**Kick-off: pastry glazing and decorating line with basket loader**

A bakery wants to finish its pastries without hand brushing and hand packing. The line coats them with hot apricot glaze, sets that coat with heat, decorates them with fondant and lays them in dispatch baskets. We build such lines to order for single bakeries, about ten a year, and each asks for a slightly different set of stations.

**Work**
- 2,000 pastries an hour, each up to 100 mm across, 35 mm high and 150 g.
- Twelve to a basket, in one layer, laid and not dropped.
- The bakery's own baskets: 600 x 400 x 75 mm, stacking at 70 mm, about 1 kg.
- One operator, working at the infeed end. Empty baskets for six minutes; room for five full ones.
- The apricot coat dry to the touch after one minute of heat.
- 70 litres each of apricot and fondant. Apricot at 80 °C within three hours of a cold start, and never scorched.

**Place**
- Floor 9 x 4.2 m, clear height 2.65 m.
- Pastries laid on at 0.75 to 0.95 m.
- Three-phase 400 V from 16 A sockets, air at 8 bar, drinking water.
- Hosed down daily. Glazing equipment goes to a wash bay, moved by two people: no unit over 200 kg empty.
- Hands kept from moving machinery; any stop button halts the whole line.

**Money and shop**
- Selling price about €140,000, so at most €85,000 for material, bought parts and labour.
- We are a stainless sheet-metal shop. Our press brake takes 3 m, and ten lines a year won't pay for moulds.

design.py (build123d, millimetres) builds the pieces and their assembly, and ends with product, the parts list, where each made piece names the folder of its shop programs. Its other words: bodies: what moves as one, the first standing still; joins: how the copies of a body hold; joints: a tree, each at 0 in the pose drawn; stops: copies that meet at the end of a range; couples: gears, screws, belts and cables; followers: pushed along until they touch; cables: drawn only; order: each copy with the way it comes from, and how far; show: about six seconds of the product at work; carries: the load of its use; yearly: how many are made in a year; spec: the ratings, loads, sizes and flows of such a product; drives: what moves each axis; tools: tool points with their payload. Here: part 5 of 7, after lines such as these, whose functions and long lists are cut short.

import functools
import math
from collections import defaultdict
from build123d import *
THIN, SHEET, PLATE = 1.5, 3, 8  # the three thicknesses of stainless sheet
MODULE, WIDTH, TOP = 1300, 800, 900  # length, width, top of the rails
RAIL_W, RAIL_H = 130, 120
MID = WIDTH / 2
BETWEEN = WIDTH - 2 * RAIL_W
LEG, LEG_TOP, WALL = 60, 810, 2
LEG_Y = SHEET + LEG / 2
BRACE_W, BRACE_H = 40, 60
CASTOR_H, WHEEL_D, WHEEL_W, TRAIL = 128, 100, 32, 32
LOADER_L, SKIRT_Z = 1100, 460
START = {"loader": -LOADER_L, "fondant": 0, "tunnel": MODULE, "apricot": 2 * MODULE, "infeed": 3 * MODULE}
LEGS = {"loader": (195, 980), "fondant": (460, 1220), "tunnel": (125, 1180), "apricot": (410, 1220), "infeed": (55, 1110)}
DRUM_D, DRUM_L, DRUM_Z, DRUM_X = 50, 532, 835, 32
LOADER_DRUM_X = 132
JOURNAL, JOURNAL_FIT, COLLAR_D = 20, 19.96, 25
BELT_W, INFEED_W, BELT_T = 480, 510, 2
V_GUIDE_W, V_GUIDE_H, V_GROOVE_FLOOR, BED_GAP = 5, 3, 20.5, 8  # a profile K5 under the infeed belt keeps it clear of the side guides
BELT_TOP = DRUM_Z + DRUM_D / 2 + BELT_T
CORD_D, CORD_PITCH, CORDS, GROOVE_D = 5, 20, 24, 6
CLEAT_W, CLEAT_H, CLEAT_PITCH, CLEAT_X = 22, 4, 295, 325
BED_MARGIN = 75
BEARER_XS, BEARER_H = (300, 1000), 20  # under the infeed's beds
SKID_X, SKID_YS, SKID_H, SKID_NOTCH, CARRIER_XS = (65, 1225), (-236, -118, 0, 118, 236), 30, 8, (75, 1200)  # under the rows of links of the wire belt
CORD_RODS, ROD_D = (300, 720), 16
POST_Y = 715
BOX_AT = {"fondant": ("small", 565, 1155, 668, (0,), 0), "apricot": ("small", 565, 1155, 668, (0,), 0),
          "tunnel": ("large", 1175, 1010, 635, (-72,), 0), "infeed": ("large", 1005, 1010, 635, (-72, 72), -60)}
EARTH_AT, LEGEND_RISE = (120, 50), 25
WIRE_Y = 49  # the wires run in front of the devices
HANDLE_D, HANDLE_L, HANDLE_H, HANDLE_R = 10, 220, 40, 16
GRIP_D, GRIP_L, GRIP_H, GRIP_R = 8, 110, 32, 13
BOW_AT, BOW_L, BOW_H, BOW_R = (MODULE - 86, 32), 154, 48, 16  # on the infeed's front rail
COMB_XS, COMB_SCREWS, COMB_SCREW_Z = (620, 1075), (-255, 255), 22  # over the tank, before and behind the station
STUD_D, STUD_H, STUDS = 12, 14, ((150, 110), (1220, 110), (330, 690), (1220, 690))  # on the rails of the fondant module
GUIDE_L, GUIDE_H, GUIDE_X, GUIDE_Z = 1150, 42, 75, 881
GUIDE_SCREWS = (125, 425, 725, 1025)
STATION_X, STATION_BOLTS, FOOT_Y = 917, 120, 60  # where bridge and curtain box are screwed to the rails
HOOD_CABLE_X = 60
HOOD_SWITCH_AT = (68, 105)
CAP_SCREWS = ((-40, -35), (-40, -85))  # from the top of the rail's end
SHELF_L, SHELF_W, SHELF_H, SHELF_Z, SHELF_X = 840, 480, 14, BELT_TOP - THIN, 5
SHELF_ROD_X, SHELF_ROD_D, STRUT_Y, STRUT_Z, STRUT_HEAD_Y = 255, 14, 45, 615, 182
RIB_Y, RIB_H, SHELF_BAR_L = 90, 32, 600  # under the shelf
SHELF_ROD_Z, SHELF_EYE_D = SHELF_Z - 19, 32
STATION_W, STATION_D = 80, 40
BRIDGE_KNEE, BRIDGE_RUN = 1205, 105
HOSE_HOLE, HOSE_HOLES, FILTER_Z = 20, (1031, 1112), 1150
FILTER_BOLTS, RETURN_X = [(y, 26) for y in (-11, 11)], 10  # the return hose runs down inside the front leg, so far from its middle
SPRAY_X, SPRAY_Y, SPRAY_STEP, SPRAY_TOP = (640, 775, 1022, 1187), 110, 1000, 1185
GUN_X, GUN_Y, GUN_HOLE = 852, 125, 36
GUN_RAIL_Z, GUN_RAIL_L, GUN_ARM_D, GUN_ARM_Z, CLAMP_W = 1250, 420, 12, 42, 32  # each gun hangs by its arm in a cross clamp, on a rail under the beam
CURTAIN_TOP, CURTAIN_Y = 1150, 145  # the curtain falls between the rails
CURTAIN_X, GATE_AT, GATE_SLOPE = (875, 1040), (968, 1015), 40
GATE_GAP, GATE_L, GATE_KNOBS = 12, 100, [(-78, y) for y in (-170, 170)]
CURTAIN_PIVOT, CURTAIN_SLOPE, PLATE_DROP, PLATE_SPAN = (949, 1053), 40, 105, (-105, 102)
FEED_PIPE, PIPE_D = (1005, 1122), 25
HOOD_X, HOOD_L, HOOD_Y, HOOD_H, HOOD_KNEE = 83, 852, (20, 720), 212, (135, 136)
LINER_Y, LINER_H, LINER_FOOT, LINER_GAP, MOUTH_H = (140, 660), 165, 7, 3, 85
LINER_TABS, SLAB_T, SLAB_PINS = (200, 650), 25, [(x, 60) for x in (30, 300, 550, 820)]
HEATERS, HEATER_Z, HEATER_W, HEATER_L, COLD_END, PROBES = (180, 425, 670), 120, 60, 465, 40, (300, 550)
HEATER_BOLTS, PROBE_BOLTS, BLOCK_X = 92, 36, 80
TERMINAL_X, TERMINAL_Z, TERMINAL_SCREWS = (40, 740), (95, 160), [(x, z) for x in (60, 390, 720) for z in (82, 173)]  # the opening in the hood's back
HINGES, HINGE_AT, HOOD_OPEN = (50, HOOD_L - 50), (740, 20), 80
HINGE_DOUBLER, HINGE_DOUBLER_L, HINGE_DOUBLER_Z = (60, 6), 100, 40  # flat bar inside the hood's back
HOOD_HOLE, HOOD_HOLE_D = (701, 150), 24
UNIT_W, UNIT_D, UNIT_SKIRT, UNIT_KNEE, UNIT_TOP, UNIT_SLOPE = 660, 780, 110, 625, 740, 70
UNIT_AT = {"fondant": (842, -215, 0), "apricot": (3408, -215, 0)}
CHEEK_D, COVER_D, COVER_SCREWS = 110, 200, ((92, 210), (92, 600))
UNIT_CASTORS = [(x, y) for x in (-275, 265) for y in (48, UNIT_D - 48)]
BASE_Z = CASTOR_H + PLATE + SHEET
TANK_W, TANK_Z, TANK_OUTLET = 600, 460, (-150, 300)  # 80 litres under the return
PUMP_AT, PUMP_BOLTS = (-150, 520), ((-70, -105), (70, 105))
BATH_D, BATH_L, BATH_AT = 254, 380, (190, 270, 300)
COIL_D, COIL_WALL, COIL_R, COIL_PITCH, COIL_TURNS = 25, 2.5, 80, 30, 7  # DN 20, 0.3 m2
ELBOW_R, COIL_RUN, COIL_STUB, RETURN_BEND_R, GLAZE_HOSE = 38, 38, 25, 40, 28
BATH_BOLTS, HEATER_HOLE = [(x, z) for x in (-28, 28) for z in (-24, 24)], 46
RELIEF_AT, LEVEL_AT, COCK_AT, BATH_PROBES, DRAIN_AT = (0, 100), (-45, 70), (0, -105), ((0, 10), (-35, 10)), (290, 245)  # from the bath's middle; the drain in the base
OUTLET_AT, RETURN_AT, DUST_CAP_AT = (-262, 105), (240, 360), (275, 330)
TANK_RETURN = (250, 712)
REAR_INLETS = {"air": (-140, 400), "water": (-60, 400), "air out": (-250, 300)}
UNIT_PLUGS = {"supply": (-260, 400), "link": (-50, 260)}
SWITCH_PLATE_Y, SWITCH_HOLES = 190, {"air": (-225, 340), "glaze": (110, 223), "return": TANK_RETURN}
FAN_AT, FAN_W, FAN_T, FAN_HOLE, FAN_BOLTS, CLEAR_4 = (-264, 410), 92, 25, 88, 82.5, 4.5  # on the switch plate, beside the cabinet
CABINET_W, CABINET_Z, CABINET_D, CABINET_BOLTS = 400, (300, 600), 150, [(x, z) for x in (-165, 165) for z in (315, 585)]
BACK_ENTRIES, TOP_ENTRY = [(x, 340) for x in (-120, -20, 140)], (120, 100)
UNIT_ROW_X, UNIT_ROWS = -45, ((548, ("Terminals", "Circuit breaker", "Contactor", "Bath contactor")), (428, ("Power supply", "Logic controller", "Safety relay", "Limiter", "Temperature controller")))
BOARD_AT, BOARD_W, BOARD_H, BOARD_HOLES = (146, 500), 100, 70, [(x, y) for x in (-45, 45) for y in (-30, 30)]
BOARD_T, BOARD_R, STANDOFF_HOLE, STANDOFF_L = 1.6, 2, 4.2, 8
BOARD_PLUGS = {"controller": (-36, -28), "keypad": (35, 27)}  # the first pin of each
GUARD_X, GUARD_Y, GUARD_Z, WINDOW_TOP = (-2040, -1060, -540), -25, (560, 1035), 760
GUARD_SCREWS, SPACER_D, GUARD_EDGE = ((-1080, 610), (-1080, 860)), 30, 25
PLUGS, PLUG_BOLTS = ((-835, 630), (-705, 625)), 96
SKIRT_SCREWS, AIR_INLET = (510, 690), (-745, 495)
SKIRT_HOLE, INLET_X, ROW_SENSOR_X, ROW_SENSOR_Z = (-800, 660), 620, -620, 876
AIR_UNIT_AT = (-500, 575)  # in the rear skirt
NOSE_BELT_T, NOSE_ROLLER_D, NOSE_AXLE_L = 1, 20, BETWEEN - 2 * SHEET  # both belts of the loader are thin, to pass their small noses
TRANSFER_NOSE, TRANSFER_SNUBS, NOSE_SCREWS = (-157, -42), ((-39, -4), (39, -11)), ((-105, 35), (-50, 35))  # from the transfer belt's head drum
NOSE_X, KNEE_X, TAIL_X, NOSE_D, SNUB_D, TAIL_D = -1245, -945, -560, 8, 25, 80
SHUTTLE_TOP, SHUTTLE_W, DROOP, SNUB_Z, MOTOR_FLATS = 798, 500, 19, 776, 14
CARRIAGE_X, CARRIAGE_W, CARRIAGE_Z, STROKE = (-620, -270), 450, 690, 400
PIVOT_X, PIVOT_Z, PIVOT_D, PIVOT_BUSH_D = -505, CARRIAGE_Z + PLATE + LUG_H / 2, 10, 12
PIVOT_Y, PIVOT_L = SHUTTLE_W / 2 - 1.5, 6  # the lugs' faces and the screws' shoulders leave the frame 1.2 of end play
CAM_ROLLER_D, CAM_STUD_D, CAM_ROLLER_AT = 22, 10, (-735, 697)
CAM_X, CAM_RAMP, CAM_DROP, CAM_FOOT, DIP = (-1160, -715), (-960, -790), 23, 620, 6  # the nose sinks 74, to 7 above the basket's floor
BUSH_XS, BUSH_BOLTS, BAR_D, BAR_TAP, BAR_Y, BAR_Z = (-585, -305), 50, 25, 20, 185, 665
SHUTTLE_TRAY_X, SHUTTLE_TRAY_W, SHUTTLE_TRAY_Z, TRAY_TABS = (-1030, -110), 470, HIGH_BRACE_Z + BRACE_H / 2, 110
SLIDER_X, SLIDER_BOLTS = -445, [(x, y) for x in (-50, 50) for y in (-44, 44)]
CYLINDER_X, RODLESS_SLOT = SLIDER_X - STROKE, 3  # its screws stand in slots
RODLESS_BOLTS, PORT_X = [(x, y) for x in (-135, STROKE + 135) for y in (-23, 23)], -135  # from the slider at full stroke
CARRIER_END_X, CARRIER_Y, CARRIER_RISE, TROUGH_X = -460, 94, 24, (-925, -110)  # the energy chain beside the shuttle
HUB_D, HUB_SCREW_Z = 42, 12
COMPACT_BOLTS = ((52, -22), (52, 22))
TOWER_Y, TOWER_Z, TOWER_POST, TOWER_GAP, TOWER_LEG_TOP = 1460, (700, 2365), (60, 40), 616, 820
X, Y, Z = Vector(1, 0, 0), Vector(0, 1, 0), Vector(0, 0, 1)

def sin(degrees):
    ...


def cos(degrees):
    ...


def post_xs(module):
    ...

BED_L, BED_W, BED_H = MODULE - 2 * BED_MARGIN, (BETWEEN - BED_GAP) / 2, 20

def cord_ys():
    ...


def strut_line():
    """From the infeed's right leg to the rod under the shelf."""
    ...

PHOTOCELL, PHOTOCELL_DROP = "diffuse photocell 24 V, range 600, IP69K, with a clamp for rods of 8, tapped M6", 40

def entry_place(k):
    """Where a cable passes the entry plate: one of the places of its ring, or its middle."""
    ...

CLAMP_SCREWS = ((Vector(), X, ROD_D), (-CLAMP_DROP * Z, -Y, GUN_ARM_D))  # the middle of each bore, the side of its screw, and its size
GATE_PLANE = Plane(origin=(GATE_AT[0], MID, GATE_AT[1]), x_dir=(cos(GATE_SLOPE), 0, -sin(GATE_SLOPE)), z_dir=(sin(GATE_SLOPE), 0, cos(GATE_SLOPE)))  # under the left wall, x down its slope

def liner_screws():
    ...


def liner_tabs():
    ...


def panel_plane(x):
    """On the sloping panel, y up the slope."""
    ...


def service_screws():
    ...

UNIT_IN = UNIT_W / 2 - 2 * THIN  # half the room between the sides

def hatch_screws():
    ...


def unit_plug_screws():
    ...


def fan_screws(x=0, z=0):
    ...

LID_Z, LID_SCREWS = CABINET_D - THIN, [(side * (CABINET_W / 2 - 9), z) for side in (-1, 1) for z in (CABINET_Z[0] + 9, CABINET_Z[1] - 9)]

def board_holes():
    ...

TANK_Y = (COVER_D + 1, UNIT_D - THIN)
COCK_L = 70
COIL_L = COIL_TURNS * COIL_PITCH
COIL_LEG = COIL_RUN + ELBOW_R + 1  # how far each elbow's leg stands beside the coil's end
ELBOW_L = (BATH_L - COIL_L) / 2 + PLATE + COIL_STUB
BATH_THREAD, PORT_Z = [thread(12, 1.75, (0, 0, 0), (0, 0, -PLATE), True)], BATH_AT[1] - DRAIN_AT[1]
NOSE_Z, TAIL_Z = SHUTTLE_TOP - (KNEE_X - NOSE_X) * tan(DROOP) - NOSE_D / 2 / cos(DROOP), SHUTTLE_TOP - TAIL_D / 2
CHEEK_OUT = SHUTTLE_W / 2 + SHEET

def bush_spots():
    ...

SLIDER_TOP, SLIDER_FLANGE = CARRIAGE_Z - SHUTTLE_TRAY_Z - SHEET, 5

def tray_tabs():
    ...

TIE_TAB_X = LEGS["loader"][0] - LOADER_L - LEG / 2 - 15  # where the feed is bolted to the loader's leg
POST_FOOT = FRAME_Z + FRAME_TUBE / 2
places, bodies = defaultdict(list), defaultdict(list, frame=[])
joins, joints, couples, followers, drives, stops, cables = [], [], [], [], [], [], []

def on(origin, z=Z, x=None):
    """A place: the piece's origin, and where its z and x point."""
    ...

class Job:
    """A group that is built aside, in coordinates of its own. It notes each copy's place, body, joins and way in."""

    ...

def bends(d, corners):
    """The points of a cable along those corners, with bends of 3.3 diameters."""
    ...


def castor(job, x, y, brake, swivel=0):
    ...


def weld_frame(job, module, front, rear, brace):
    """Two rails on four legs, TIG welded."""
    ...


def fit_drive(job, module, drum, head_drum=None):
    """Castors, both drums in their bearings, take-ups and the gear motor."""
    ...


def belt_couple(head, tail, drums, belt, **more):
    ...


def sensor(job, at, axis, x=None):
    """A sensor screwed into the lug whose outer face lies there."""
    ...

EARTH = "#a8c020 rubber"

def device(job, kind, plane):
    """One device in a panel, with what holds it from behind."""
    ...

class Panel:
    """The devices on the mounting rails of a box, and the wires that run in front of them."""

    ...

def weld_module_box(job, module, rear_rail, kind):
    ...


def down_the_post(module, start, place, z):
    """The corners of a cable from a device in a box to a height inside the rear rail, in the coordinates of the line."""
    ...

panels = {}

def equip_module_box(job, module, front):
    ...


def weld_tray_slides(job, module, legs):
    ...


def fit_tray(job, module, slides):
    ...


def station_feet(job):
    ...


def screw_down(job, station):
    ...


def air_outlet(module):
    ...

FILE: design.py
def spray_bridge(job):
    bridge = job.group("spray bridge")
    feet, knees = station_feet(bridge), []
    for foot, half in zip(feet, (Pos(STATION_X, FOOT_Y, 0), Pos(STATION_X, WIDTH - FOOT_Y, 0) * Rot(0, 0, 180))):
        leg = bridge.put("Bridge leg", half * Pos(0, 0, TOP + SHEET), Z, weld=foot)
        knees.append(bridge.put("Bridge knee", half * on((0, 0, BRIDGE_KNEE), Y + Z), Z, weld=leg))
        if foot == feet[0]:
            bridge.put("Filter pad", on((STATION_X + STATION_W / 2, FOOT_Y, FILTER_Z), X), X, weld=leg)
            bridge.put("Holding valve", on((STATION_X - STATION_W / 2, FOOT_Y, HOSE_HOLES[0]), -X), -X, weld=leg)
    beam = bridge.put("Bridge beam", on((STATION_X, FOOT_Y + BRIDGE_RUN, BRIDGE_KNEE + BRIDGE_RUN), Y), Z, weld=knees)
    mount = bridge.within(Pos(STATION_X, MID, GUN_RAIL_Z))
    for y in (-GUN_RAIL_L / 2, GUN_RAIL_L / 2 + PLATE):
        mount.put("Gun hanger", on((0, y, 0), -Y), -Z, weld=beam)
    guns = mount.group("guns")
    guns.put("Gun rail", on((0, -GUN_RAIL_L / 2, 0), Y))
    for side in (-1, 1):
        clamp = guns.within(Pos(0, side * GUN_Y, 0))
        clamp.put("Cross clamp", (0, 0, 0), side * Y, 110)
        clamp.put("Spray gun", (GUN_X - STATION_X, 0, SPRAY_TOP - GUN_RAIL_Z), -X, 60)
        for at, way, d in CLAMP_SCREWS:
            clamp.screws("Wing screw", [at + way * (d / 2 + 11.98)], way, travel=14)
    mount.fit(guns, -Z)
    for way in (-Y, Y):
        mount.screws("Bolt M8x20", [way * (GUN_RAIL_L / 2 + PLATE)], way, travel=25)
    hood = bridge.group("hood")
    top = hood.put("Spray hood", (0, MID, 0))
    sides = [hood.put("Spray hood side", on((0, y, 0), -Y), way, weld=top) for y, way in ((SPRAY_Y + THIN, -Y), (WIDTH - SPRAY_Y, Y))]
    bridge.fit(hood, -Z, 400)
    joins.extend([side, foot, "weld"] for side, foot in zip(sides, feet))
    screw_down(job, bridge)
    for way in (-X, X):
        job.unit([("Hose grommet", on((STATION_X + way.X * (STATION_W / 2 - WALL), FOOT_Y, HOSE_HOLES[1]), way))], way, 30)
    x, blue = STATION_X + STATION_W / 2 + PLATE, "#2a4aa0 rubber"
    job.unit([(part, (x, FOOT_Y, FILTER_Z)) for part in ("Filter head", "Filter bowl", "Filter coupling")], X)
    job.screws("Bolt M6x12", [(x + 5, FOOT_Y + u, FILTER_Z + v) for u, v in FILTER_BOLTS], X)
    port, low, high, left = SPRAY_TOP + 32, *HOSE_HOLES, STATION_X - STATION_W / 2
    job.hose(16, blue, ((x + 4, FOOT_Y, high), -X), ((left - 8, FOOT_Y, high), -X), ((765, 75, 1190), (-1, 0.3, 0.2)), ((655, 190, 1130), (-0.3, 1, -0.6)), ((632, 400, 1066), (0.1, 1, 0.1)), ((715, 505, 1150), (0.7, 0.4, 1)), ((GUN_X - 48, MID + GUN_Y, port), X))
    job.hose(16, blue, ((GUN_X, MID + GUN_Y - 48, port), -Y), ((GUN_X, MID - GUN_Y + 48, port), -Y))
    job.hose(16, blue, ((GUN_X - 48, MID - GUN_Y, port), -X), ((715, 170, 1170), (-0.5, -1, -0.6)), ((648, 80, 1085), (0, -0.4, -1)), ((730, FOOT_Y, 1008), X), ((left - 44, FOOT_Y, low), X))
    job.wire(14, blue, (left + 5, FOOT_Y, low), (STATION_X + RETURN_X, FOOT_Y, low), (STATION_X + RETURN_X, FOOT_Y, TOP - RAIL_H + 5))  # the rest of the glaze falls into the tank
    job.hose(6, "#506078 rubber", ((GUN_X - 36, MID - GUN_Y, SPRAY_TOP + 78), -X), ((790, 300, 1320), Z), ((800, 410, 1375), Y), ((790, MID + GUN_Y, 1315), -Z), ((GUN_X - 36, MID + GUN_Y, SPRAY_TOP + 78), X))
    air, needle = air_outlet("apricot") - X * START["apricot"], Vector(GUN_X - 36, MID + GUN_Y, SPRAY_TOP + 78)  # the pump unit's valve opens the needles
    job.wire(6, "#506078 rubber", needle, needle - 40 * X, (needle.X - 40, WIDTH + 50, needle.Z), (needle.X - 40, WIDTH + 50, air.Z), (air.X, WIDTH + 50, air.Z), air)


def curtain_box(job):
    box = job.group("curtain box")
    trough = box.group("trough")
    walls = [trough.put(wall, (0, MID, 0)) for wall in ("Curtain left wall", "Curtain right wall")]
    ends = [trough.put("Curtain end", on((0, y, 0), -Y), way, weld=walls) for y, way in ((CURTAIN_Y + SHEET, -Y), (WIDTH - CURTAIN_Y, Y))]
    for end, y, way in zip(ends, (CURTAIN_Y, WIDTH - CURTAIN_Y), (-Y, Y)):
        trough.put("Lug", on((CURTAIN_PIVOT[0], y, CURTAIN_PIVOT[1]), way), way, weld=end)
    pipe = trough.put("Feed pipe", on((FEED_PIPE[0], CURTAIN_Y - 15, FEED_PIPE[1]), Y), Y, 620, weld=ends)
    trough.put("Pipe cap", on((FEED_PIPE[0], WIDTH - CURTAIN_Y + 15, FEED_PIPE[1]), Y), Y, weld=pipe)
    trough.put("Pipe coupling", on((FEED_PIPE[0], CURTAIN_Y - 15, FEED_PIPE[1]), -Y), -Y, weld=pipe)
    slope = trough.within(Location(GATE_PLANE))
    slope.weld_nuts([(u, v, 0) for u, v in GATE_KNOBS], -Z, walls[0])
    box.fit(trough)
    slope = box.within(Location(GATE_PLANE))
    gate = slope.put("Gate", (0, 0, THIN), Vector(-sin(GATE_SLOPE), 0, cos(GATE_SLOPE)), 160, "gate")
    clamps = slope.screws("Star knob", [(u, v, THIN + SHEET) for u, v in GATE_KNOBS], Z, travel=16)
    slope.joint("gate", "slide", (0, 0, THIN), X, range=[-GATE_GAP / 2, GATE_GAP / 2], holds_by=[clamps[0], gate])
    stops.append({"joint": "gate", "at": GATE_GAP / 2, "between": [gate, walls[1]]})
    for end, half, way in zip(ends, (Pos(STATION_X, FOOT_Y, 0), Pos(STATION_X, WIDTH - FOOT_Y, 0) * Rot(0, 0, 180)), (-Y, Y)):
        arm = box.put("Curtain arm", half * on((0, STATION_D / 2, CURTAIN_TOP - 25), Y), way, weld=end)
        post = box.put("Curtain post", half * Pos(0, 0, TOP + SHEET), way, weld=arm)
        box.put("Post cap", half * Pos(0, 0, CURTAIN_TOP - THIN), Z, weld=post)
        box.put("Station foot", half * Pos(0, 0, TOP), -Z, weld=post)
    pivot = Vector(CURTAIN_PIVOT[0], MID, CURTAIN_PIVOT[1])
    plate = box.put("Curtain plate", Pos(pivot) * Rot(0, -CURTAIN_SLOPE, 0), Vector(sin(CURTAIN_SLOPE), 0, -cos(CURTAIN_SLOPE)), body="curtain plate")
    knobs = [box.put("Plate knob", on(pivot + way * (MID - CURTAIN_Y + PLATE + THIN), way), [12 * way, 150 * X]) for way in (-Y, Y)]
    screw_down(job, box)
    job.joint("curtain plate", "hinge", pivot, Y, range=[-47, 118], holds_by=[knobs[0], plate])

def glazer(module, brace, station):
    job = Job(module, Pos(START[module], 0, 0))
    rails, _ = weld_frame(job, module, "Glazer front rail", "Glazer rear rail", brace)
    tray = job.group("drip tray", Pos(0, MID, 0))
    floor = tray.put("Drip tray", (0, 0, 0))
    sides = [tray.put("Drip tray side", on((0, y, 0), -Y), way, weld=floor) for y, way in ((THIN - BETWEEN / 2, -Y), (BETWEEN / 2, Y))]
    job.fit(tray, -Z, 60)
    joins.extend([side, rail_copy, "weld"] for side, rail_copy in zip(sides, rails))
    for x, y in STUDS if module == "fondant" else ():
        job.put("Rail stud", (x, y, TOP), Z, 20, weld=rails[y > MID])
    for x in CORD_RODS:
        job.put("Cord rod", on((x, RAIL_W, DRUM_Z + (DRUM_D - CORD_D - ROD_D) / 2), Y), Z, weld=rails)
    front = weld_module_box(job, module, rails[1], "Small")
    job.put("Side chute", (0, 0, 0), -Z, 60, weld=rails[1])
    cord_z = DRUM_Z - DRUM_D / 2
    for x in COMB_XS:
        for y, rail_copy in zip(COMB_SCREWS, rails):
            job.put("Tab", on((x + PLATE, MID + y, cord_z + COMB_SCREW_Z), X), Z, weld=rail_copy)
        job.put("Scraper comb", on((x, MID, cord_z), X), Z, 110)
        job.bolt("Bolt M6x20", [(x, MID + y, cord_z + COMB_SCREW_Z) for y in COMB_SCREWS], -X, PLATE + SHEET)
    head, tail, drums = fit_drive(job, module, "Cord drum")
    cords = job.unit([("Cord", on((DRUM_X, MID + y, DRUM_Z), Y)) for y in cord_ys()], "wound")
    belt_couple(head, tail, drums, cords[0])
    station(job)
    equip_module_box(job, module, front)
    return job, rails


def hood(job, rails):
    """The tunnel's hood with its liner, heaters, hinges and switch."""
    lid = job.group("hood", Pos(HOOD_X, 0, TOP), "hood")
    shell, (liner_y, back) = lid.put("Hood shell", (0, 0, 0)), (LINER_Y[1], HOOD_Y[1])
    lid.weld_nuts([(x, back - THIN, z) for x, z in TERMINAL_SCREWS], -Y, shell)
    ends = [lid.put("Hood end", on((x, 0, 0), X), way, weld=shell) for x, way in ((0, -X), (HOOD_L - THIN, X))]
    for x, end in zip((THIN, HOOD_L - THIN - HINGE_DOUBLER_L), ends):
        lid.put("Hinge doubler", on((x, back - THIN - HINGE_DOUBLER[1] / 2, HINGE_DOUBLER_Z), X, Z), -Z, weld=[shell, end])
    pads = [lid.put("Handle pad", on(((HOOD_L + u) / 2, HOOD_Y[0], 66), -Y), -Y, weld=shell) for u in (-HANDLE_L, HANDLE_L)]
    lid.put("Handle", on((HOOD_L / 2, HOOD_Y[0] - SHEET, 66), -Y), -Y, weld=pads)
    lid.put("Hood key", (HOOD_SWITCH_AT[0] - HOOD_X, HOOD_SWITCH_AT[1], 0), -X, weld=ends[0])
    lid.put("Insulation", (0, 0, 0), -Z, 250)
    stud = Vector(THIN, HOOD_HOLE[0], TERMINAL_Z[0] + 12)
    lid.put("Earth stud", on(stud, X), X, 20, weld=ends[0])
    for x, y in liner_tabs():
        lid.put("Lug", on((x, y, LINER_FOOT), Z, Y if y > MID else -Y), -Z, 40, weld=shell)
    inner = lid.group("liner")
    liner = inner.put("Hood liner", (0, 0, 0))
    inner.weld_nuts([(x, liner_y, z) for x, z in liner_screws()], Y, liner)
    for x in HEATERS:
        inner.put("Heater hook", on((x - SHEET / 2, liner_y - THIN - HEATER_L, 0), X), -Z, weld=liner)
    inner.put("Rear insulation", (0, 0, 0), Y)
    inner.weld_nuts([(x, liner_y, z) for x, z in SLAB_PINS], Y, liner, "Insulation pin")
    inner.put("Heater block", (BLOCK_X, liner_y, HEATER_Z), Y, weld=liner)
    lid.fit(inner, -Z, 200)
    lid.screws("Button screw M8x12", [(x, y, LINER_FOOT - THIN) for x, y in liner_tabs()], -Z)
    for piece, xs in (("Heater", HEATERS), ("Thermocouple", PROBES)):
        for x in xs:
            lid.put(piece, (x, liner_y - THIN, HEATER_Z), [-(COLD_END + 2) * Y, -150 * Z])
    lid.screws("Button screw M6x10", [(x, liner_y - THIN - 2, z) for x, z in liner_screws()], -Y)
    for piece, x, way in (("Hood grommet", 0, -X), ("Blind grommet", HOOD_L - THIN, X)):
        lid.put(piece, on((x, *HOOD_HOLE), X), way, 40)
    lid.put("Terminal cover", on((0, back + THIN, 0), -Y), Y)
    lid.screws("Button screw M6x10", [(x, back + THIN, z) for x, z in TERMINAL_SCREWS], Y)
    job.put("Hood switch", (*HOOD_SWITCH_AT, TOP), Z, weld=rails[0])
    job.fit(lid, Z, 100)
    for x in HINGES:
        at = (HOOD_X + x, HINGE_AT[0], TOP + HINGE_AT[1])
        base, leaf = job.unit([("Hood hinge base", at), ("Hood hinge leaf", at, "hood")], Y)
        joins.extend([[base, rails[1], "weld"], [leaf, shell, "weld"]])
    job.joint("hood", "hinge", at, -X, range=[0, HOOD_OPEN], holds_by=[base, leaf])  # shut, its weight asks 112 N m; the springs give 100 and the friction 24, so it stays where it is left
    stops.append({"joint": "hood", "at": HOOD_OPEN, "between": [leaf, base]})
    # The heaters are in delta: a phase to each one's left end, and the last one's right end back to the first phase. The wires are nickel in glass fibre, to 400 C.
    braid, y, under, over = "#e0dcd0 glass fibre", liner_y + SLAB_T + 8, HEATER_Z - 12, HEATER_Z + 4
    for a, b in zip(HEATERS, HEATERS[1:]):
        lid.wire(4, braid, (a + HEATER_W / 2, y, over), (a + HEATER_W / 2, y, over + 20), (b - HEATER_W / 2, y, over + 20), (b - HEATER_W / 2, y, over))
    for k, x in enumerate((*(x - HEATER_W / 2 for x in HEATERS), HEATERS[-1] + HEATER_W / 2)):
        u, z = BLOCK_X + 21 - 14 * k, under - 15 - 6 * k
        lid.wire(4, braid, (u, y, under), (u, y, z), (x, y, z), (x, y, HEATER_Z - 4))
    lid.wire(3, EARTH, stud + 12 * X, stud + 22 * X, (BLOCK_X - 42, stud.Y, HEATER_Z - 6), (BLOCK_X - 30, stud.Y, HEATER_Z - 6))


def hood_cables(job):
    """Heaters and both thermocouples: out of the hood, through the rail and up the post. And the hood's switch."""
    (_, box_x, floor, box_y), post, electrics, level = BOX_AT["tunnel"][:4], post_xs("tunnel")[0], panels["tunnel"], TOP + HOOD_HOLE[1]
    starts = [[((HOOD_X + BLOCK_X - 30, HOOD_HOLE[0] - 4, TOP + HEATER_Z + 6), (-1, 0, 1), "hood")]]
    for x, rise in zip(PROBES, (-2.5, 2.5)):
        starts.append([((HOOD_X + x, LINER_Y[1] + COLD_END - 6, TOP + HEATER_Z + 4), Z, "hood"), ((HOOD_X + x - 40, HOOD_HOLE[0] + 4, level + rise), -X, "hood")])
    for d, start, v, rise, swing, place, name in zip((8, 4, 4), starts, (-4, 4, 4), (0, -2.5, 2.5), (-55, -30, -34), (4, 0, None), ("Power controller", "Temperature controller", "Limiter")):
        y, z, (x, down, _) = HOOD_HOLE[0] + v, level + rise, Vector(post, POST_Y) + entry_place(place)
        inside = [corner + Vector(box_x, box_y, floor) for corner in electrics.to(name, y=down - box_y)]
        job.hose(d, "#ddd6c4 rubber", *start, ((HOOD_X + 8, y, z), -X, "hood"), ((HOOD_X - 5, y, z), -X, "hood"), ((swing, 700, 1000), -Z), ((HOOD_CABLE_X + 2, down, TOP + 12), (0.2, 0, -1)),
                 ((HOOD_CABLE_X + 56, down, 854), X), *bends(d, [(x - 60, down, 854), (x, down, 854), (x, down, floor + 30), *inside]))
    (x, y), low = HOOD_SWITCH_AT, TOP - RAIL_H - 12
    way = [corner - X * START["tunnel"] for corner in map(Vector, down_the_post("tunnel", electrics.under("Terminals") + 30 * X, 3, 880))]
    job.wire(4, "black rubber", (x, y, TOP), (x, y, low), (x, POST_Y, low), (x, POST_Y, 880), *way[::-1])


def tunnel():
    job = Job("tunnel", Pos(START["tunnel"], 0, 0))
    rails, legs = weld_frame(job, "tunnel", "Front rail", "Tunnel rear rail", "Long brace")
    for x, side, z, above in zip(LEGS["tunnel"], (1, -1), (TOP - SHEET, TOP - SHEET - PLATE), ([], [f"Rail doubler-{len(places['Rail doubler'])}"])):
        job.put("Rail gusset", on((x + side * LEG / 2 - SHEET * (side < 0), WIDTH - SHEET, z), X), -Z, 130, weld=[legs[x, WIDTH - LEG_Y], rails[1], *above])
    slides = weld_tray_slides(job, "tunnel", legs)
    carriers = [job.put("Skid carrier", on((x, MID, 0), X), Z, weld=rails) for x in CARRIER_XS]
    for y in SKID_YS:
        job.put("Skid bar", on((0, MID + y + SHEET / 2, 0), -Y), Z, rests=carriers)
    front = weld_module_box(job, "tunnel", rails[1], "Tunnel")
    hood(job, rails)
    head, tail, drums = fit_drive(job, "tunnel", "Plain drum", "Pin drum")
    belt_couple(head, tail, drums, job.put("Wire belt", on((DRUM_X, MID, DRUM_Z), Y), "wound"))
    fit_tray(job, "tunnel", slides)
    equip_module_box(job, "tunnel", front)
    hood_cables(job)
    return job, rails


def infeed():
    job = Job("infeed", Pos(START["infeed"], 0, 0))
    rails, legs = weld_frame(job, "infeed", "Infeed front rail", "Infeed rear rail", "Long brace")
    slides = weld_tray_slides(job, "infeed", legs)
    for x in BEARER_XS:
        job.put("Bed bearer", on((x - PLATE / 2, MID, BELT_TOP - BELT_T - BED_H), X), Z, weld=rails)
    for side, rail_copy in zip((-1, 1), rails):
        job.put("Bed", on((MODULE / 2, MID + side * (BED_GAP + BED_W) / 2, BELT_TOP - BELT_T), -Z), Z, weld=rail_copy)
    job.put("Sensor bow", (*BOW_AT, TOP), Z, weld=rails[0])
    front = weld_module_box(job, "infeed", rails[1], "Infeed")
    head, tail, drums = fit_drive(job, "infeed", "Infeed drum")
    cleats = [("Cleat", on((CLEAT_X + k * CLEAT_PITCH - 100 * (side > 0), MID, DRUM_Z - side * (DRUM_D / 2 + BELT_T)), side * Y)) for side in (-1, 1) for k in range(4)]
    belt_couple(head, tail, drums, job.unit([("Infeed belt", on((DRUM_X, MID, DRUM_Z), Y)), *cleats], "wound")[0])
    for y, way in ((RAIL_W, Y), (WIDTH - RAIL_W, -Y)):
        job.put("Belt guide", on((GUIDE_X, y, GUIDE_Z), way), Z)
        job.bolt("Button screw M6x20", [(GUIDE_X + x, y + way.Y * PLATE, GUIDE_Z) for x in GUIDE_SCREWS], way, PLATE + SHEET)
    shelf = job.group("shelf", Pos(MODULE, 0, 0))
    tray = shelf.put("Shelf", (SHELF_X, MID, SHELF_Z))
    shelf.put("Shelf rod", on((SHELF_X + SHELF_L + SHELF_ROD_D / 2, MID - SHELF_W / 2, SHELF_Z + THIN), Y), X, weld=tray)
    ribs = [shelf.put("Shelf rib", on((0, MID + y + PLATE / 2, SHELF_Z), -Y), -Z, weld=tray) for y in (-RIB_Y, RIB_Y)]
    eyes = [shelf.put("Shelf eye", on((SHELF_ROD_X, MID + side * (SHELF_W / 2 - 5) + SHEET / 2, SHELF_ROD_Z), -Y), -Z, weld=tray) for side in (-1, 1)]
    rod = shelf.put("Shelf rod", on((SHELF_ROD_X, MID - SHELF_W / 2, SHELF_ROD_Z), Y), -Y, SHELF_W, weld=ribs + eyes)
    bar = shelf.put("Shelf bar", on((2 * SHEET + ROD_D / 2, MID - SHELF_BAR_L / 2, SHELF_Z - RIB_H - ROD_D / 2), Y), -Z, weld=ribs)
    right = LEGS["infeed"][1]
    for y, side in ((0, 1), (WIDTH, -1)):
        shelf.put("Rail end", Pos(0, y, TOP - RAIL_H / 2) * Rot(90 - 90 * side, 0, 0), -X, weld=bar)
        way = Vector(strut_line().X, side * strut_line().Y, strut_line().Z)
        strut = shelf.put("Shelf strut", on((right + LEG / 2 - MODULE, y + side * STRUT_Y, STRUT_Z), way, way.cross(X)), -Z, weld=rod)
        joins.append([strut, legs[right, y + side * LEG_Y], "weld"])
    job.fit(shelf, X, 400)
    for y, way in ((-SHEET, -Y), (WIDTH + SHEET, Y)):
        job.screws("Button screw M6x12", [(MODULE + x, y, TOP + z) for x, z in CAP_SCREWS], way)
    fit_tray(job, "infeed", slides)
    fit_plug(job, on((INLET_X, WIDTH, TOP - RAIL_H / 2), Y, Z))
    equip_module_box(job, "infeed", front)
    job.put("Sensor grommet", (*BOW_AT, TOP - SHEET), Z, 20)
    job.unit([(part, (*BOW_AT, TOP + BOW_H)) for part in ("Sensor clamp", "Infeed sensor")], Y, 30)
    job.screws("Set screw", [(*BOW_AT, TOP + BOW_H + GRIP_D / 2 + 10)], Z, travel=20)
    (x, y), cross_x, cross_z = BOW_AT, right + LEG / 2 + 14, TOP - RAIL_H - 15  # its cable crosses under the rails
    way = [Vector(corner) - X * START["infeed"] for corner in down_the_post("infeed", panels["infeed"].under("Terminals") + 30 * X, 0, 860)]
    job.wire(4, "black rubber", *way, (cross_x, POST_Y, 860), (cross_x, POST_Y, cross_z), (cross_x, y, cross_z), (x, y, cross_z), (x, y, TOP + BOW_H - PHOTOCELL_DROP))
    return job, rails


def fit_plug(job, place, screw="Button screw M6x16", piece="Plug"):
    plug = job.within(place)
    plug.put(piece, (0, 0, 0))
    plug.screws(screw, [(0, v, 5) for v in (-PLUG_BOLTS / 2, PLUG_BOLTS / 2)], Z, travel=18)


# Pump units

BATH_BACK = BATH_AT[1] + BATH_L + 2 * PLATE
COIL_IN, COIL_OUT = Vector(BATH_AT[0] - COIL_R - 2 * RETURN_BEND_R, BATH_BACK + COIL_STUB, BATH_AT[2] + COIL_LEG), Vector(BATH_AT) - Vector(COIL_R, COIL_STUB, COIL_LEG)


def on_bath(spot, out=0):
    """A point before the bath's front."""
    return Vector(BATH_AT) + Vector(spot[0], -out, spot[1])


def water_bath(job, base):
    bath = job.group("bath", Pos(BATH_AT))
    front = bath.put("Bath front", on((0, PLATE, 0), -Y))
    coil = bath.group("coil", on((0, ELBOW_L - COIL_STUB, 0), Y, -X))
    tube = coil.put("Product tube", (0, 0, 0))
    elbows = [coil.put("Coil elbow", on((COIL_R, side * COIL_RUN, COIL_L * (side > 0)), side * Z), side * Y, weld=tube) for side in (-1, 1)]
    bath.fit(coil, Y, 100)
    joins.append([elbows[0], front, "weld"])
    shell = bath.put("Bath shell", on((0, PLATE, 0), Y), Y, 400, weld=front)
    rear = bath.put("Bath rear", on((0, BATH_L + 2 * PLATE, 0), -Y), Y, weld=[shell, elbows[1]])
    bath.put("Heater pad", on((0, BATH_L + 2 * PLATE, 0), Y), Y, weld=rear)
    bend = bath.put("Return bend", COIL_IN + RETURN_BEND_R * X - Vector(BATH_AT), Y, weld=elbows[1])
    for end, host in ((COIL_IN, bend), (COIL_OUT, elbows[0])):
        bath.put("Pipe coupling", on(end - Vector(BATH_AT), -Y), -Y, weld=host)
    job.fit(bath, Z, 100)
    joins.extend([base, end, "weld"] for end in (front, rear))
    for piece, spot in (("Relief valve", RELIEF_AT), ("Level switch", LEVEL_AT), ("Bath cock", COCK_AT), *(("Bath probe", spot) for spot in BATH_PROBES)):
        job.put(piece, on(on_bath(spot), -Y), -Y)
    job.put("Rail grommet", (*DRAIN_AT, BASE_Z - SHEET), -Z, 30)


def switch_cabinet(job):
    """The sealed cabinet on the switch plate, with the unit's electrics. Gives those."""
    back, wall_y = on((0, SWITCH_PLATE_Y, 0), -Y), SWITCH_PLATE_Y - THIN
    box = job.group("cabinet")
    case = box.put("Switch cabinet", back)
    for z, _ in UNIT_ROWS:
        box.put("Mounting rail", on((UNIT_ROW_X, wall_y, z), -Y), -Y, 200, weld=case)
    for x, z in board_holes():
        box.put("Standoff", on((x, SWITCH_PLATE_Y, z), -Y), Y, press=case)
    box.unit([("Cable entry", on((x, SWITCH_PLATE_Y, z), -Y)) for x, z in BACK_ENTRIES], -Y, 200)
    box.put("Cable entry", on((*TOP_ENTRY, CABINET_Z[1]), -Z), [-30 * Z, -200 * Y])
    job.fit(box, -Y, 250)
    job.screws("Button screw M6x10", [(x, wall_y, z) for x, z in CABINET_BOLTS], -Y, travel=220)
    electrics = Panel(job, UNIT_ROWS, UNIT_ROW_X, wall_y)
    job.put("Panel board", on((BOARD_AT[0], SWITCH_PLATE_Y - STANDOFF_L, BOARD_AT[1]), -Y), -Y, 220)
    job.screws("Board screw", [(x, SWITCH_PLATE_Y - STANDOFF_L - BOARD_T, z) for x, z in board_holes()], -Y, travel=220)
    job.put("Cabinet lid", back * Pos(0, 0, LID_Z), -Y)
    job.screws("Button screw M6x10", [(x, SWITCH_PLATE_Y - CABINET_D, z) for x, z in LID_SCREWS], -Y)
    return electrics


def pump_unit(module, devices):
    job = Job(f"{module} pump unit", Pos(UNIT_AT[module]))
    base = job.put("Unit base", (0, 0, 0))
    for x, y in UNIT_CASTORS:
        job.put("Foot plate", (x, y, CASTOR_H), -Z, weld=base)
    job.weld_nuts([(x, y, BASE_Z) for x, y in UNIT_CASTORS], Z, base, "Stem nut")
    water_bath(job, base)
    wall = job.group("switch plate")
    plate = wall.put("Switch plate", on((0, SWITCH_PLATE_Y + THIN, 0), -Y))
    wall.weld_nuts([(x, SWITCH_PLATE_Y + THIN, z) for x, z in CABINET_BOLTS], Y, plate)
    wall.unit([("Box grommet", on((x, SWITCH_PLATE_Y + THIN, z), -Y)) for x, z in SWITCH_HOLES.values()], -Y)
    job.fit(wall, Z)
    joins.append([plate, base, "weld"])
    sides, ledges = [], []
    for side in (-1, 1):
        flank = job.group(f"side {side}")
        sides.append(flank.put("Unit side", on((side * UNIT_IN - THIN * (side < 0), 0, 0), X)))
        for v, w in COVER_SCREWS:
            flank.put("Lug", on((side * UNIT_IN, v, w), -side * X, Y), -side * X, weld=sides[-1])
        flank.weld_nuts([(side * UNIT_IN, v, w) for v, w in service_screws()], -side * X, sides[-1])
        ledges.append(flank.put("Tank ledge", (side * UNIT_IN + (UNIT_IN - TANK_W / 2 - SHEET) * (side < 0), 0, UNIT_TOP - THIN - PLATE), -side * X, weld=sides[-1]))
        job.fit(flank, side * X)
        joins.extend([sides[-1], other, "weld"] for other in (base, plate))
    back = job.put("Unit back", on((0, UNIT_D, 0), -Y), Y, weld=[base, *sides])
    job.weld_nuts([(u, UNIT_D - THIN, v) for u, v in hatch_screws() + unit_plug_screws()], -Y, back)
    x, _, z = BATH_AT
    job.put("Bath heater", on((x, BATH_BACK + PLATE, z), Y), Y, 480)
    job.screws("Bolt M6x12", [(x + u, BATH_BACK + PLATE + 5, z + v) for u, v in BATH_BOLTS], Y, travel=130)
    job.put("Hatch", on((0, UNIT_D + THIN, 0), -Y), Y)
    job.screws("Button screw M6x10", [(u, UNIT_D + THIN, v) for u, v in hatch_screws()], Y)
    for u, v in UNIT_CASTORS:
        rear = v > UNIT_D / 2
        castor(job, u, v, rear or (module == "fondant" and u > 0), 180 * (rear and u > 0))
    for what, inlet in (("Air unit", "air"), ("Dosing valve", "water"), ("Air outlet" if module == "apricot" else "Blanking plug", "air out")):
        device(job, what, Plane(origin=(REAR_INLETS[inlet][0], UNIT_D - THIN, REAR_INLETS[inlet][1]), x_dir=X, z_dir=-Y))
    for u, v in UNIT_PLUGS.values():
        fit_plug(job, on((u, UNIT_D, v), Y, -X))
    job.put("Pump", (*PUMP_AT, BASE_Z), Z, 620)
    job.bolt("Bolt M6x16", [(PUMP_AT[0] + u, PUMP_AT[1] + v, BASE_Z + 6) for u, v in PUMP_BOLTS], Z, 6 + SHEET, 600)
    job.put("Fan", on((FAN_AT[0], SWITCH_PLATE_Y, FAN_AT[1]), -Y), -Y, 250)
    job.screws("Fan screw", [(u, SWITCH_PLATE_Y - FAN_T, v) for u, v in fan_screws(*FAN_AT)], -Y)
    job.unit([("Fan nut", on((u, SWITCH_PLATE_Y + THIN, v), Y)) for u, v in fan_screws(*FAN_AT)], [14 * Y, 30 * X, 450 * Z])
    electrics = switch_cabinet(job)
    tank = job.group("tank")
    tub = tank.put("Tank", (0, 0, 0))
    for piece, v, way in (("Tank end", TANK_Y[0] + THIN, -Y), ("Tank back", TANK_Y[1], Y)):
        tank.put(piece, on((0, v, 0), -Y), way, weld=tub)
    tank.put("Box grommet", on((TANK_RETURN[0], TANK_Y[0] + THIN, TANK_RETURN[1]), -Y), -Y)
    stub = tank.put("Tank outlet", (*TANK_OUTLET, TANK_Z - 30), -Z, weld=tub)
    tank.put("Tank cock", (*TANK_OUTLET, TANK_Z - 30), -Z, weld=stub)
    job.fit(tank, Z, 420)
    joins.extend([tub, ledge, "rests"] for ledge in ledges)
    job.put("Strainer", on((*TANK_OUTLET, TANK_Z + THIN + 30), -Z), Z, 300, rests=tub)
    for side in (-1, 1):
        job.put("Side hatch", on((side * (UNIT_IN + THIN) - THIN * (side < 0), 0, 0), X), side * X)
        job.screws("Button screw M6x10", [(side * UNIT_W / 2, v, w) for v, w in service_screws()], side * X)
    cover = job.group("cover")
    skin = cover.put(f"{module.capitalize()} cover", (0, 0, 0))
    for side in (-1, 1):
        cheek = cover.put("Cover cheek", on((side * (UNIT_W / 2 - THIN) - THIN * (side < 0), 0, 0), X), side * X, weld=skin)
        slope = panel_plane(side * UNIT_W / 2)
        cover.put("Grip", on(slope.origin - slope.z_dir * 14, side * X, slope.y_dir), side * X, weld=cheek)
    cover.put("Earth stud", on(COVER_EARTH, Y), Y, weld=skin)
    for what, u in devices:
        device(cover, what, panel_plane(u))
    device(cover, "Outlet elbow", Plane((*OUTLET_AT, UNIT_TOP)))
    device(cover, "Return port", Plane(origin=(RETURN_AT[0], 0, RETURN_AT[1]), x_dir=X, z_dir=-Y))
    if module == "fondant":
        cover.put("Dust cap", (DUST_CAP_AT[0], 0, DUST_CAP_AT[1]), -Y, weld=skin)
    job.fit(cover, -Y, 250)
    for side in (-1, 1):
        job.screws("Button screw M8x12", [(side * UNIT_W / 2, v, w) for v, w in COVER_SCREWS], side * X)
    unit_hoses(job, module, dict(devices))
    unit_cables(job, module, devices, electrics)
    return job


COVER_EARTH, VALVE_Y = Vector(-EARTH_AT[0], THIN, 540), UNIT_D - THIN - 58


def behind_panel(x, deep):
    return panel_plane(x).origin - panel_plane(x).z_dir * deep


def unit_hoses(job, module, spots):
    """The glaze runs from the tank through pump and water bath to the outlet. The blue hose is parked on the return port, so it circulates and stays warm; at work the hose is coupled to the station.
    The hoses are DN 20, braided for 10 bar and 120 C."""
    (px, py), white, blue = PUMP_AT, "white silicone", "blue rubber"
    job.wire(GLAZE_HOSE, white, (*TANK_OUTLET, TANK_Z - 30 - COCK_L), (*TANK_OUTLET, BASE_Z + 35), (px, py - 70, BASE_Z + 35))
    job.wire(GLAZE_HOSE, white, (px, py - 70, BASE_Z + 275), (px, py - 168, BASE_Z + 275), (COIL_IN.X, py - 168, COIL_IN.Z), COIL_IN - 42 * Y)
    job.wire(GLAZE_HOSE, white, COIL_OUT - 42 * Y, (COIL_OUT.X, OUTLET_AT[1], COIL_OUT.Z), (*OUTLET_AT, COIL_OUT.Z), (*OUTLET_AT, UNIT_TOP - 26))  # its corner lets the cover come 250 forward
    job.wire(GLAZE_HOSE, white, (RETURN_AT[0], 26, RETURN_AT[1]), (RETURN_AT[0], 120, RETURN_AT[1]), (TANK_RETURN[0], 95, TANK_RETURN[1]), (TANK_RETURN[0], TANK_Y[0] + 40, TANK_RETURN[1]))  # it lies loose in its grommets
    swing = {"fondant": 0, "apricot": 85}[module]
    job.hose(GLAZE_HOSE, "#2a4aa0 rubber", ((OUTLET_AT[0] + 130, OUTLET_AT[1], UNIT_TOP + 38), X), ((90, 10, UNIT_TOP + 25), (1, -0.6, -0.25)), ((270 + 0.4 * swing, -110, 640), (0.5, -0.5, -1)),
             ((285 + 0.7 * swing, -215, 470), (0, -0.25, -1)), ((255 + 0.4 * swing, -165, 365), (-0.5, 1, -0.2)), ((RETURN_AT[0], -58, RETURN_AT[1]), Y))
    (ax, az), (wx, wz), (ox, oz), (hx, hz) = REAR_INLETS["air"], REAR_INLETS["water"], REAR_INLETS["air out"], SWITCH_HOLES["air"]
    port = lambda what, u: [behind_panel(spots[what] + u, 14), behind_panel(spots[what] + u, 50)]
    _, y, z = behind_panel(0, 50)  # the pump's air: air unit, switch, regulator, pump
    job.wire(8, blue, (ax, VALVE_Y, 300), (ax, 670, 300), (-280, 670, 300), (-280, 300, hz), (hx - 6, 240, hz), (hx - 6, y, hz), (hx - 6, y, z), *port("air switch", -5)[::-1])
    job.wire(8, blue, *port("air switch", 5), *port("gauge", -5)[::-1])
    job.wire(8, blue, *port("gauge", 5), (hx + 6, y, z - 10), (hx + 6, y, hz), (hx + 6, 390, hz), (px, 410, 306), (px, py - 60, 306))
    if module == "apricot":
        job.wire(8, blue, (ax - 45, 745, oz + 10), (ox + 18, 745, oz + 10))
    cock, relief = on_bath(COCK_AT, PORT_Z), on_bath(RELIEF_AT, PORT_Z)  # water is dosed into the glaze, and fills the bath up to its level switch
    job.wire(8, blue, (wx, VALVE_Y - 2, wz), (wx, 690, wz), (wx, 690, BASE_Z + 35), (wx, py + 22, BASE_Z + 35))
    job.wire(8, blue, (wx, VALVE_Y - 2, wz + 30), (wx, 680, wz + 30), (-10, 680, cock.Z), (-10, cock.Y, cock.Z), cock - 18 * X)
    job.wire(10, white, relief + 18 * X, (*DRAIN_AT, relief.Z), (*DRAIN_AT, UNIT_SKIRT))  # the relief valve blows off under the unit


def unit_cables(job, module, devices, electrics):
    """Each cable enters the cabinet by a membrane of its own."""
    def out_of_back(name, entry, place, y):
        x, _, z = Vector(BACK_ENTRIES[entry][0], 0, BACK_ENTRIES[entry][1]) + entry_place(place).rotate(Axis.X, 90)
        return [*electrics.to(name)[::-1], (x, WIRE_Y, z), (x, y, z)]

    def into_top(place, z, last):
        x, y, _ = Vector(TOP_ENTRY) + entry_place(place).rotate(Axis.X, 180)
        return [(x, y, z), (x, y, CABINET_Z[1] - 45), (x, WIRE_Y, CABINET_Z[1] - 100), *last]

    (gx, gz), (lx, lz), (x, _, z), end = UNIT_PLUGS["supply"], UNIT_PLUGS["link"], BATH_AT, BATH_BACK + PLATE + 22
    job.wire(12, "black rubber", *out_of_back("Terminals", 0, None, 240), (-295, 240, gz), (-295, 620, gz), (gx, 700, gz), (gx, UNIT_D, gz))
    job.wire(8, "grey rubber", *out_of_back("Terminals", 0, 0, 235), (10, 235, lz), (10, 710, lz), (lx, 710, lz), (lx, UNIT_D, lz))
    job.wire(10, "black rubber", *out_of_back("Bath contactor", 1, None, 235), (38, 235, 200), (38, end, 200), (x, end, 200), (x, end, z - 22))
    valves = [("Logic controller", "water", 18), ("Safety relay", "air", 110), *[("Safety relay", "air out", 18)] * (module == "apricot")]
    for k, (name, inlet, below) in enumerate(valves):
        (u, v), level = REAR_INLETS[inlet], 180 - 5 * k
        job.wire(4, "grey rubber", *out_of_back(name, 1, 2 * k + 1, 260), (20, 260, level), (20, 735, level), (u, 735, level), (u, 735, v - below))
    for name, place, spot in (("Temperature controller", 0, BATH_PROBES[0]), ("Limiter", 4, BATH_PROBES[1]), ("Logic controller", 2, LEVEL_AT)):
        job.hose(4, "grey rubber", *bends(4, out_of_back(name, 2, place, SWITCH_PLATE_Y + 6)), (on_bath(spot, 24), Y))
    socket = lambda name: [Vector(BOARD_AT[0] + BOARD_PLUGS[name][0], y, BOARD_AT[1] + BOARD_PLUGS[name][1]) for y in (WIRE_Y, SWITCH_PLATE_Y - STANDOFF_L - BOARD_T)]
    job.wire(4, "grey rubber", *electrics.to("Logic controller")[::-1], *socket("controller"))
    lead = Vector(FAN_AT[0] + 30, SWITCH_PLATE_Y - FAN_T / 2, FAN_AT[1] + FAN_W / 2)
    job.wire(4, "black rubber", lead, (lead.X, lead.Y, 646), *into_top(None, 646, electrics.to("Power supply")))
    job.wire(4, EARTH, COVER_EARTH + 12 * Y, COVER_EARTH + 27 * Y, (COVER_EARTH.X, 28, 616), *into_top(3, 616, electrics.to("Terminals")))
    for what, u in devices:
        if what == "main":
            for side, place, name in ((8, 5, "Terminals"), (-8, 1, "Circuit breaker")):
                job.wire(7, "black rubber", behind_panel(u + side, 58), behind_panel(u + side, 84), *into_top(place, 638, electrics.to(name)))
        elif what == "keypad":
            job.wire(4, "grey rubber", behind_panel(u, 14), behind_panel(u, 84), *into_top(4, 630, socket("keypad")))
        elif what in ("reset", "start"):  # the reset button also resets the safety relay and the limiter
            job.wire(4, "blue rubber", behind_panel(u, 47), behind_panel(u, 62), *[(u - 45, 84, 618)] * (what == "start"), *into_top({"reset": 2, "start": 0}[what], 618, electrics.to("Logic controller")))


def unit_link(module):
    """The stop chain and the belt's run signal, from the module's box to the plug on its pump unit."""
    x, y, z = Vector(UNIT_AT[module]) + Vector(UNIT_PLUGS["link"][0], UNIT_D + 62, UNIT_PLUGS["link"][1] - 60)
    line.wire(8, "grey rubber", *down_the_post(module, panels[module].under("Terminals") + 30 * X, 0, 842), (x, POST_Y, 842), (x, POST_Y, z - 45), (x, y, z - 45), (x, y, z))


# Loader

def compact_motor(job, place, body):
    seat = job.within(place)
    motor = seat.unit([("Compact motor", (0, 0, 0)), ("Compact motor shaft", (0, 0, 0), body), ("Compact motor stator", (0, 0, 0))], Z, 100)[:2]
    seat.bolt("Bolt M6x16", [(u, v, 6) for u, v in COMPACT_BOLTS], Z, 6 + SHEET, 20)
    return motor


def keyed(job, piece, place, keys, body, sprockets=()):
    """A shaft with its keys, and its sprockets with their set screws."""
    shaft_job = job.group(body, place, body)
    shaft = shaft_job.put(piece, (0, 0, 0))
    for z in keys:
        shaft_job.put("Key", (0, 0, z), X, 30, press=shaft)
    wheels = [shaft_job.put("Sprocket", (0, 0, z), Z * math.copysign(1, z), 200) for z in sprockets]
    for z in sprockets:
        shaft_job.screws("Set screw", [(0.01 - JOURNAL / 2 - 10, 0, z + HUB_SCREW_Z)], -X)
    return shaft_job, shaft, wheels

def shuttle_frame(carriage):
    """The dipping frame with its belt."""
    frame, sides = carriage.group("frame", body="shuttle dip"), (-1, 1)
    cheeks = [frame.put("Shuttle cheek", on((0, y, 0), -Y), way) for y, way in ((-SHUTTLE_W / 2, -Y), (CHEEK_OUT, Y))]
    bed = frame.put("Shuttle bed", (0, 0, 0), Z, weld=cheeks)
    frame.put("Nose bar", on((NOSE_X, -SHUTTLE_W / 2, NOSE_Z), Y), -X, weld=[bed, *cheeks])
    jack_x, rings, rollers = TAIL_X - JOURNAL / 2 - 40, [], {}
    for side, cheek in zip(sides, cheeks):
        frame.put("Lug", on((jack_x + 12, side * (CHEEK_OUT + 10), TAIL_Z), X, side * Y), side * Y, weld=cheek)
        frame.put("Pivot bush", on((PIVOT_X, side * SHUTTLE_W / 2, PIVOT_Z), side * Y), -side * Y, 20, press=cheek)
        seat = frame.within(on((CAM_ROLLER_AT[0], side * SHUTTLE_W / 2, CAM_ROLLER_AT[1]), -side * Y))
        rings.append(seat.unit([("Cam stud", (0, 0, 0)), ("Cam roller", (0, 0, 0), f"cam roller {len(rings) + 1}")], Z, 20)[1])
        seat.screws("Cam nut", [(0, 0, -SHEET)], -Z, travel=20)
        seat.joint(f"cam roller {len(rings)}", "hinge", (0, 0, 0), Z, "shuttle dip")
    for axle, shell, body, x, z, way in (("Drum motor stator", "Drum motor shell", "shuttle belt", TAIL_X, TAIL_Z, X), ("Snub axle", "Snub roller", "shuttle snub", KNEE_X, SNUB_Z, -Z)):
        rollers[body] = frame.unit([(axle, on((x, 0, z), Y)), (shell, on((x, 0, z), Y), body)], way, 130)
        frame.joint(body, "hinge", (x, 0, z), -Y, "shuttle dip")
        for side in sides if axle == "Snub axle" else ():
            frame.screws("Bolt M8x16", [(x, side * CHEEK_OUT, z)], side * Y)
    frame.screws("Bolt M8x40", [(jack_x, side * (CHEEK_OUT + 10), TAIL_Z) for side in sides], -X, travel=45)
    belt, drum = frame.put("Shuttle belt", on((0, 0, 0), -Y), "wound"), rollers["shuttle belt"][1]
    belt_couple("shuttle belt", "shuttle snub", [drum, rollers["shuttle snub"][1]], belt, crossed=True)
    drives.append({"joint": "shuttle belt", "by": rollers["shuttle belt"], "rated": 9, "peak": 15, "speed": 600})
    carriage.fit(frame, Z, 100)
    for side in sides:
        carriage.screws("Pivot screw", [(PIVOT_X, side * PIVOT_Y, PIVOT_Z)], side * Y, travel=20)
    return rings


def shuttle(job):
    cassette = job.group("shuttle", Pos(LOADER_L, MID, 0))
    (left, right), floor = SHUTTLE_TRAY_X, SHUTTLE_TRAY_Z + SHEET
    cassette.joint("shuttle", "slide", (SLIDER_X, 0, BAR_Z), -X, range=[0, STROKE], after={"basket": TOWER_Y - MID})
    cassette.joint("shuttle dip", "hinge", (PIVOT_X, 0, PIVOT_Z), -Y, "shuttle", range=[0, DIP])
    tray = cassette.put("Shuttle tray", ((left + right) / 2, 0, SHUTTLE_TRAY_Z))
    cassette.weld_nuts([(x, y, floor) for x, y in tray_tabs()], Z, tray)
    cams = [cassette.put("Cam plate", on((0, y, 0), -Y), way, weld=tray) for y, way in ((-SHUTTLE_TRAY_W / 2, -Y), (SHUTTLE_TRAY_W / 2 + PLATE, Y))]
    carriage = cassette.group("carriage", body="shuttle")
    plate = carriage.put("Carriage plate", (0, 0, CARRIAGE_Z))
    for side in (-1, 1):
        carriage.put("Lug", on((PIVOT_X, side * PIVOT_Y, PIVOT_Z), -side * Y), Z, weld=plate)
    riser = carriage.put("Chain riser", on((CARRIER_END_X, CARRIER_Y - MID + PLATE / 2, CARRIAGE_Z + PLATE), -Y), Z, weld=plate)
    carriage.put("Chain end", (CARRIER_END_X, CARRIER_Y - MID, CARRIAGE_Z + PLATE + CARRIER_RISE), Z, weld=riser)
    carriage.unit([("Guide bush", (x, y, BAR_Z)) for x, y in bush_spots()], -Z)
    carriage.screws("Bolt M6x60", [(x, y + v, BAR_Z - 25) for x, y in bush_spots() for v in (-BUSH_BOLTS / 2, BUSH_BOLTS / 2)], -Z)
    cylinder = carriage.unit([("Shuttle cylinder", (CYLINDER_X, 0, floor), "frame"), ("Shuttle slider", (SLIDER_X, 0, floor)), ("Shuttle driver", (SLIDER_X, 0, floor))], -Z)
    carriage.screws("Bolt M6x12", [(SLIDER_X + x, y, CARRIAGE_Z - SLIDER_FLANGE) for x, y in SLIDER_BOLTS], -Z, travel=100)
    carriage.unit([("Guide bar", on((left + SHEET, y, BAR_Z), X), "frame") for y in (-BAR_Y, BAR_Y)], X, 800)
    rings = shuttle_frame(carriage)
    cassette.fit(carriage, Z, 100)
    cassette.screws("Bolt M6x12", [(CYLINDER_X + x, y, SHUTTLE_TRAY_Z) for x, y in RODLESS_BOLTS], -Z)
    for x, way in ((left, -X), (right, X)):
        cassette.screws("Bolt M8x16", [(x, y, BAR_Z) for y in (-BAR_Y, BAR_Y)], way)
    job.fit(cassette, [6 * Z, -1200 * X])
    job.screws("Bolt M6x12", [(x + LOADER_L, MID + y, SHUTTLE_TRAY_Z - SHEET) for x, y in tray_tabs()], -Z)
    followers.append({"joint": "shuttle dip", "between": [rings[0], cams[0]], "toward": 1})
    drives.append({"joint": "shuttle", "by": cylinder[:2], "rated": 530, "peak": 754, "speed": 400})


def nose_roller(job, body, at, grip):
    """A small roller of the transfer belt, bolted through that thickness at each end."""
    middle = Vector(at[0], 0, at[1])
    shell = job.unit([("Nose axle", on(middle, Y)), ("Nose roller", on(middle, Y), body)], -Z, 60)[1]
    for way in (-Y, Y):
        job.put("Bolt M6x16", on(middle + way * (NOSE_AXLE_L / 2 + grip), way), [25 * way, -120 * Z])
    job.joint(body, "hinge", middle, -Y)
    return body, shell


def loader():
    job = Job("loader", Pos(START["loader"], 0, 0))
    rails, legs = weld_frame(job, "loader", "Loader front rail", "Loader rear rail", "Loader brace")
    braces = [f"Cross brace-{len(places['Cross brace']) - k}" for k in (2, 2, 0, 0)]
    for (x, y), brace in zip(tray_tabs(), braces):
        job.put("Tab", (x + LOADER_L, MID + y, SHUTTLE_TRAY_Z - SHEET), Z, 400, weld=brace)
    trough = job.put("Cable trough", (LOADER_L, CARRIER_Y, SHUTTLE_TRAY_Z), [30 * Z, -1200 * X], weld=braces[1:3])
    job.put("Chain end", (CARRIER_END_X - STROKE / 2 + LOADER_L, CARRIER_Y, SHUTTLE_TRAY_Z + THIN), Z, 60, weld=trough)
    job.put("Loader end", on((LEGS["loader"][1] + BRACE_W / 2, MID, 0), X), [40 * X, -400 * Z], weld=[braces[2], *(legs[LEGS["loader"][1], y] for y in (LEG_Y, WIDTH - LEG_Y))])
    job.put("Sensor lug", on((ROW_SENSOR_X + LOADER_L, RAIL_W - SHEET, ROW_SENSOR_Z), -Y), -Z, 120, weld=rails[0])
    job.put("Tab", (TIE_TAB_X + LOADER_L, LEG_Y, POST_FOOT), -X, weld=legs[LEGS["loader"][0], LEG_Y])
    job.put("Loader bed", (LOADER_DRUM_X - DRUM_X + BED_MARGIN, MID, BELT_TOP - BELT_T), Z, weld=rails)
    for rail_copy, y, way in zip(rails, (0, WIDTH), (-Y, Y)):
        for x, z in GUARD_SCREWS:
            job.put("Guard spacer", on((x + LOADER_L, y, z), way), way, weld=rail_copy)
        job.put("Tab", on((LOADER_DRUM_X + TRANSFER_SNUBS[1][0], y - way.Y * RAIL_W, DRUM_Z + TRANSFER_SNUBS[1][1]), -way), -way, 30, weld=rail_copy)
    sensor(job, (ROW_SENSOR_X + LOADER_L, RAIL_W - SHEET - PLATE, ROW_SENSOR_Z), -Y)
    for y, way in ((0, -Y), (WIDTH, Y)):
        job.screws("Button screw M6x16", [(x, y, z) for x in LEGS["loader"] for z in SKIRT_SCREWS], way)
    head, tail, drums = fit_drive(job, "loader", "Plain drum")
    drum = job.within(Pos(LOADER_DRUM_X, MID, DRUM_Z))
    rollers = [nose_roller(drum, "transfer snub 2", TRANSFER_SNUBS[1], 2 * SHEET)]
    air = Plane(origin=(AIR_UNIT_AT[0] + LOADER_L, WIDTH - SHEET, AIR_UNIT_AT[1]), x_dir=X, z_dir=-Y)
    job.put("Air unit", Location(air), [-150 * Y, -650 * Z])
    job.put("Panel nut", Location(air.offset(THIN - SHEET)), Y, 36)
    shuttle(job)
    nose = drum.group("nose")
    nose.unit([("Nose cheek", on((0, y, 0), -Y)) for y in (-NOSE_AXLE_L / 2, BETWEEN / 2)])
    rollers += [nose_roller(nose, body, at, SHEET) for body, at in (("transfer snub 1", TRANSFER_SNUBS[0]), ("transfer nose", TRANSFER_NOSE))]
    drum.fit(nose, -X, 200)
    for side in (-1, 1):
        drum.bolt("Button screw M6x16", [(u, side * NOSE_AXLE_L / 2, v) for u, v in NOSE_SCREWS], -side * Y, 2 * SHEET)
    belt = drum.put("Transfer belt", on((0, 0, 0), -Y), "wound")
    belt_couple(head, tail, drums, belt)
    for body, shell in rollers:
        belt_couple(head, body, [drums[0], shell], belt, crossed="snub" in body)
    for (x, z), piece in zip(PLUGS, ("Plug", "Hybrid plug")):
        fit_plug(job, on((x + LOADER_L, 0, z), -Y), piece=piece)
    job.put("Rail grommet", on((SKIRT_HOLE[0] + LOADER_L, WIDTH - SHEET, SKIRT_HOLE[1]), Y), Y, 30)
    job.put("Rail grommet", on((AIR_INLET[0] + LOADER_L, 0, AIR_INLET[1]), Y), -Y, 30)
    return job, rails


def guard():
    job = Job("guard")
    top = job.put("Guard top", (0, MID, 0))
    sides = [job.put("Guard side", on((0, y, 0), -Y), way, weld=top) for y, way in ((GUARD_Y + THIN, -Y), (WIDTH - GUARD_Y, Y))]
    for side, y, way in zip(sides, (GUARD_Y, WIDTH - GUARD_Y + THIN), (-Y, Y)):
        job.put("Guard edge", on((0, y, 0), -Y), way, weld=side)
    cover = job.put("Guard cover", (0, MID, 0), X, weld=[top, *sides])
    job.put("Guard mouth", on((GUARD_X[2] - THIN, MID, 0), X), X, weld=cover)
    line.fit(job, Z, 1400)
    for y, way in ((GUARD_Y, -Y), (WIDTH - GUARD_Y, Y)):
        line.screws("Button screw M6x12", [(x, y, z) for x, z in GUARD_SCREWS], way, travel=20)
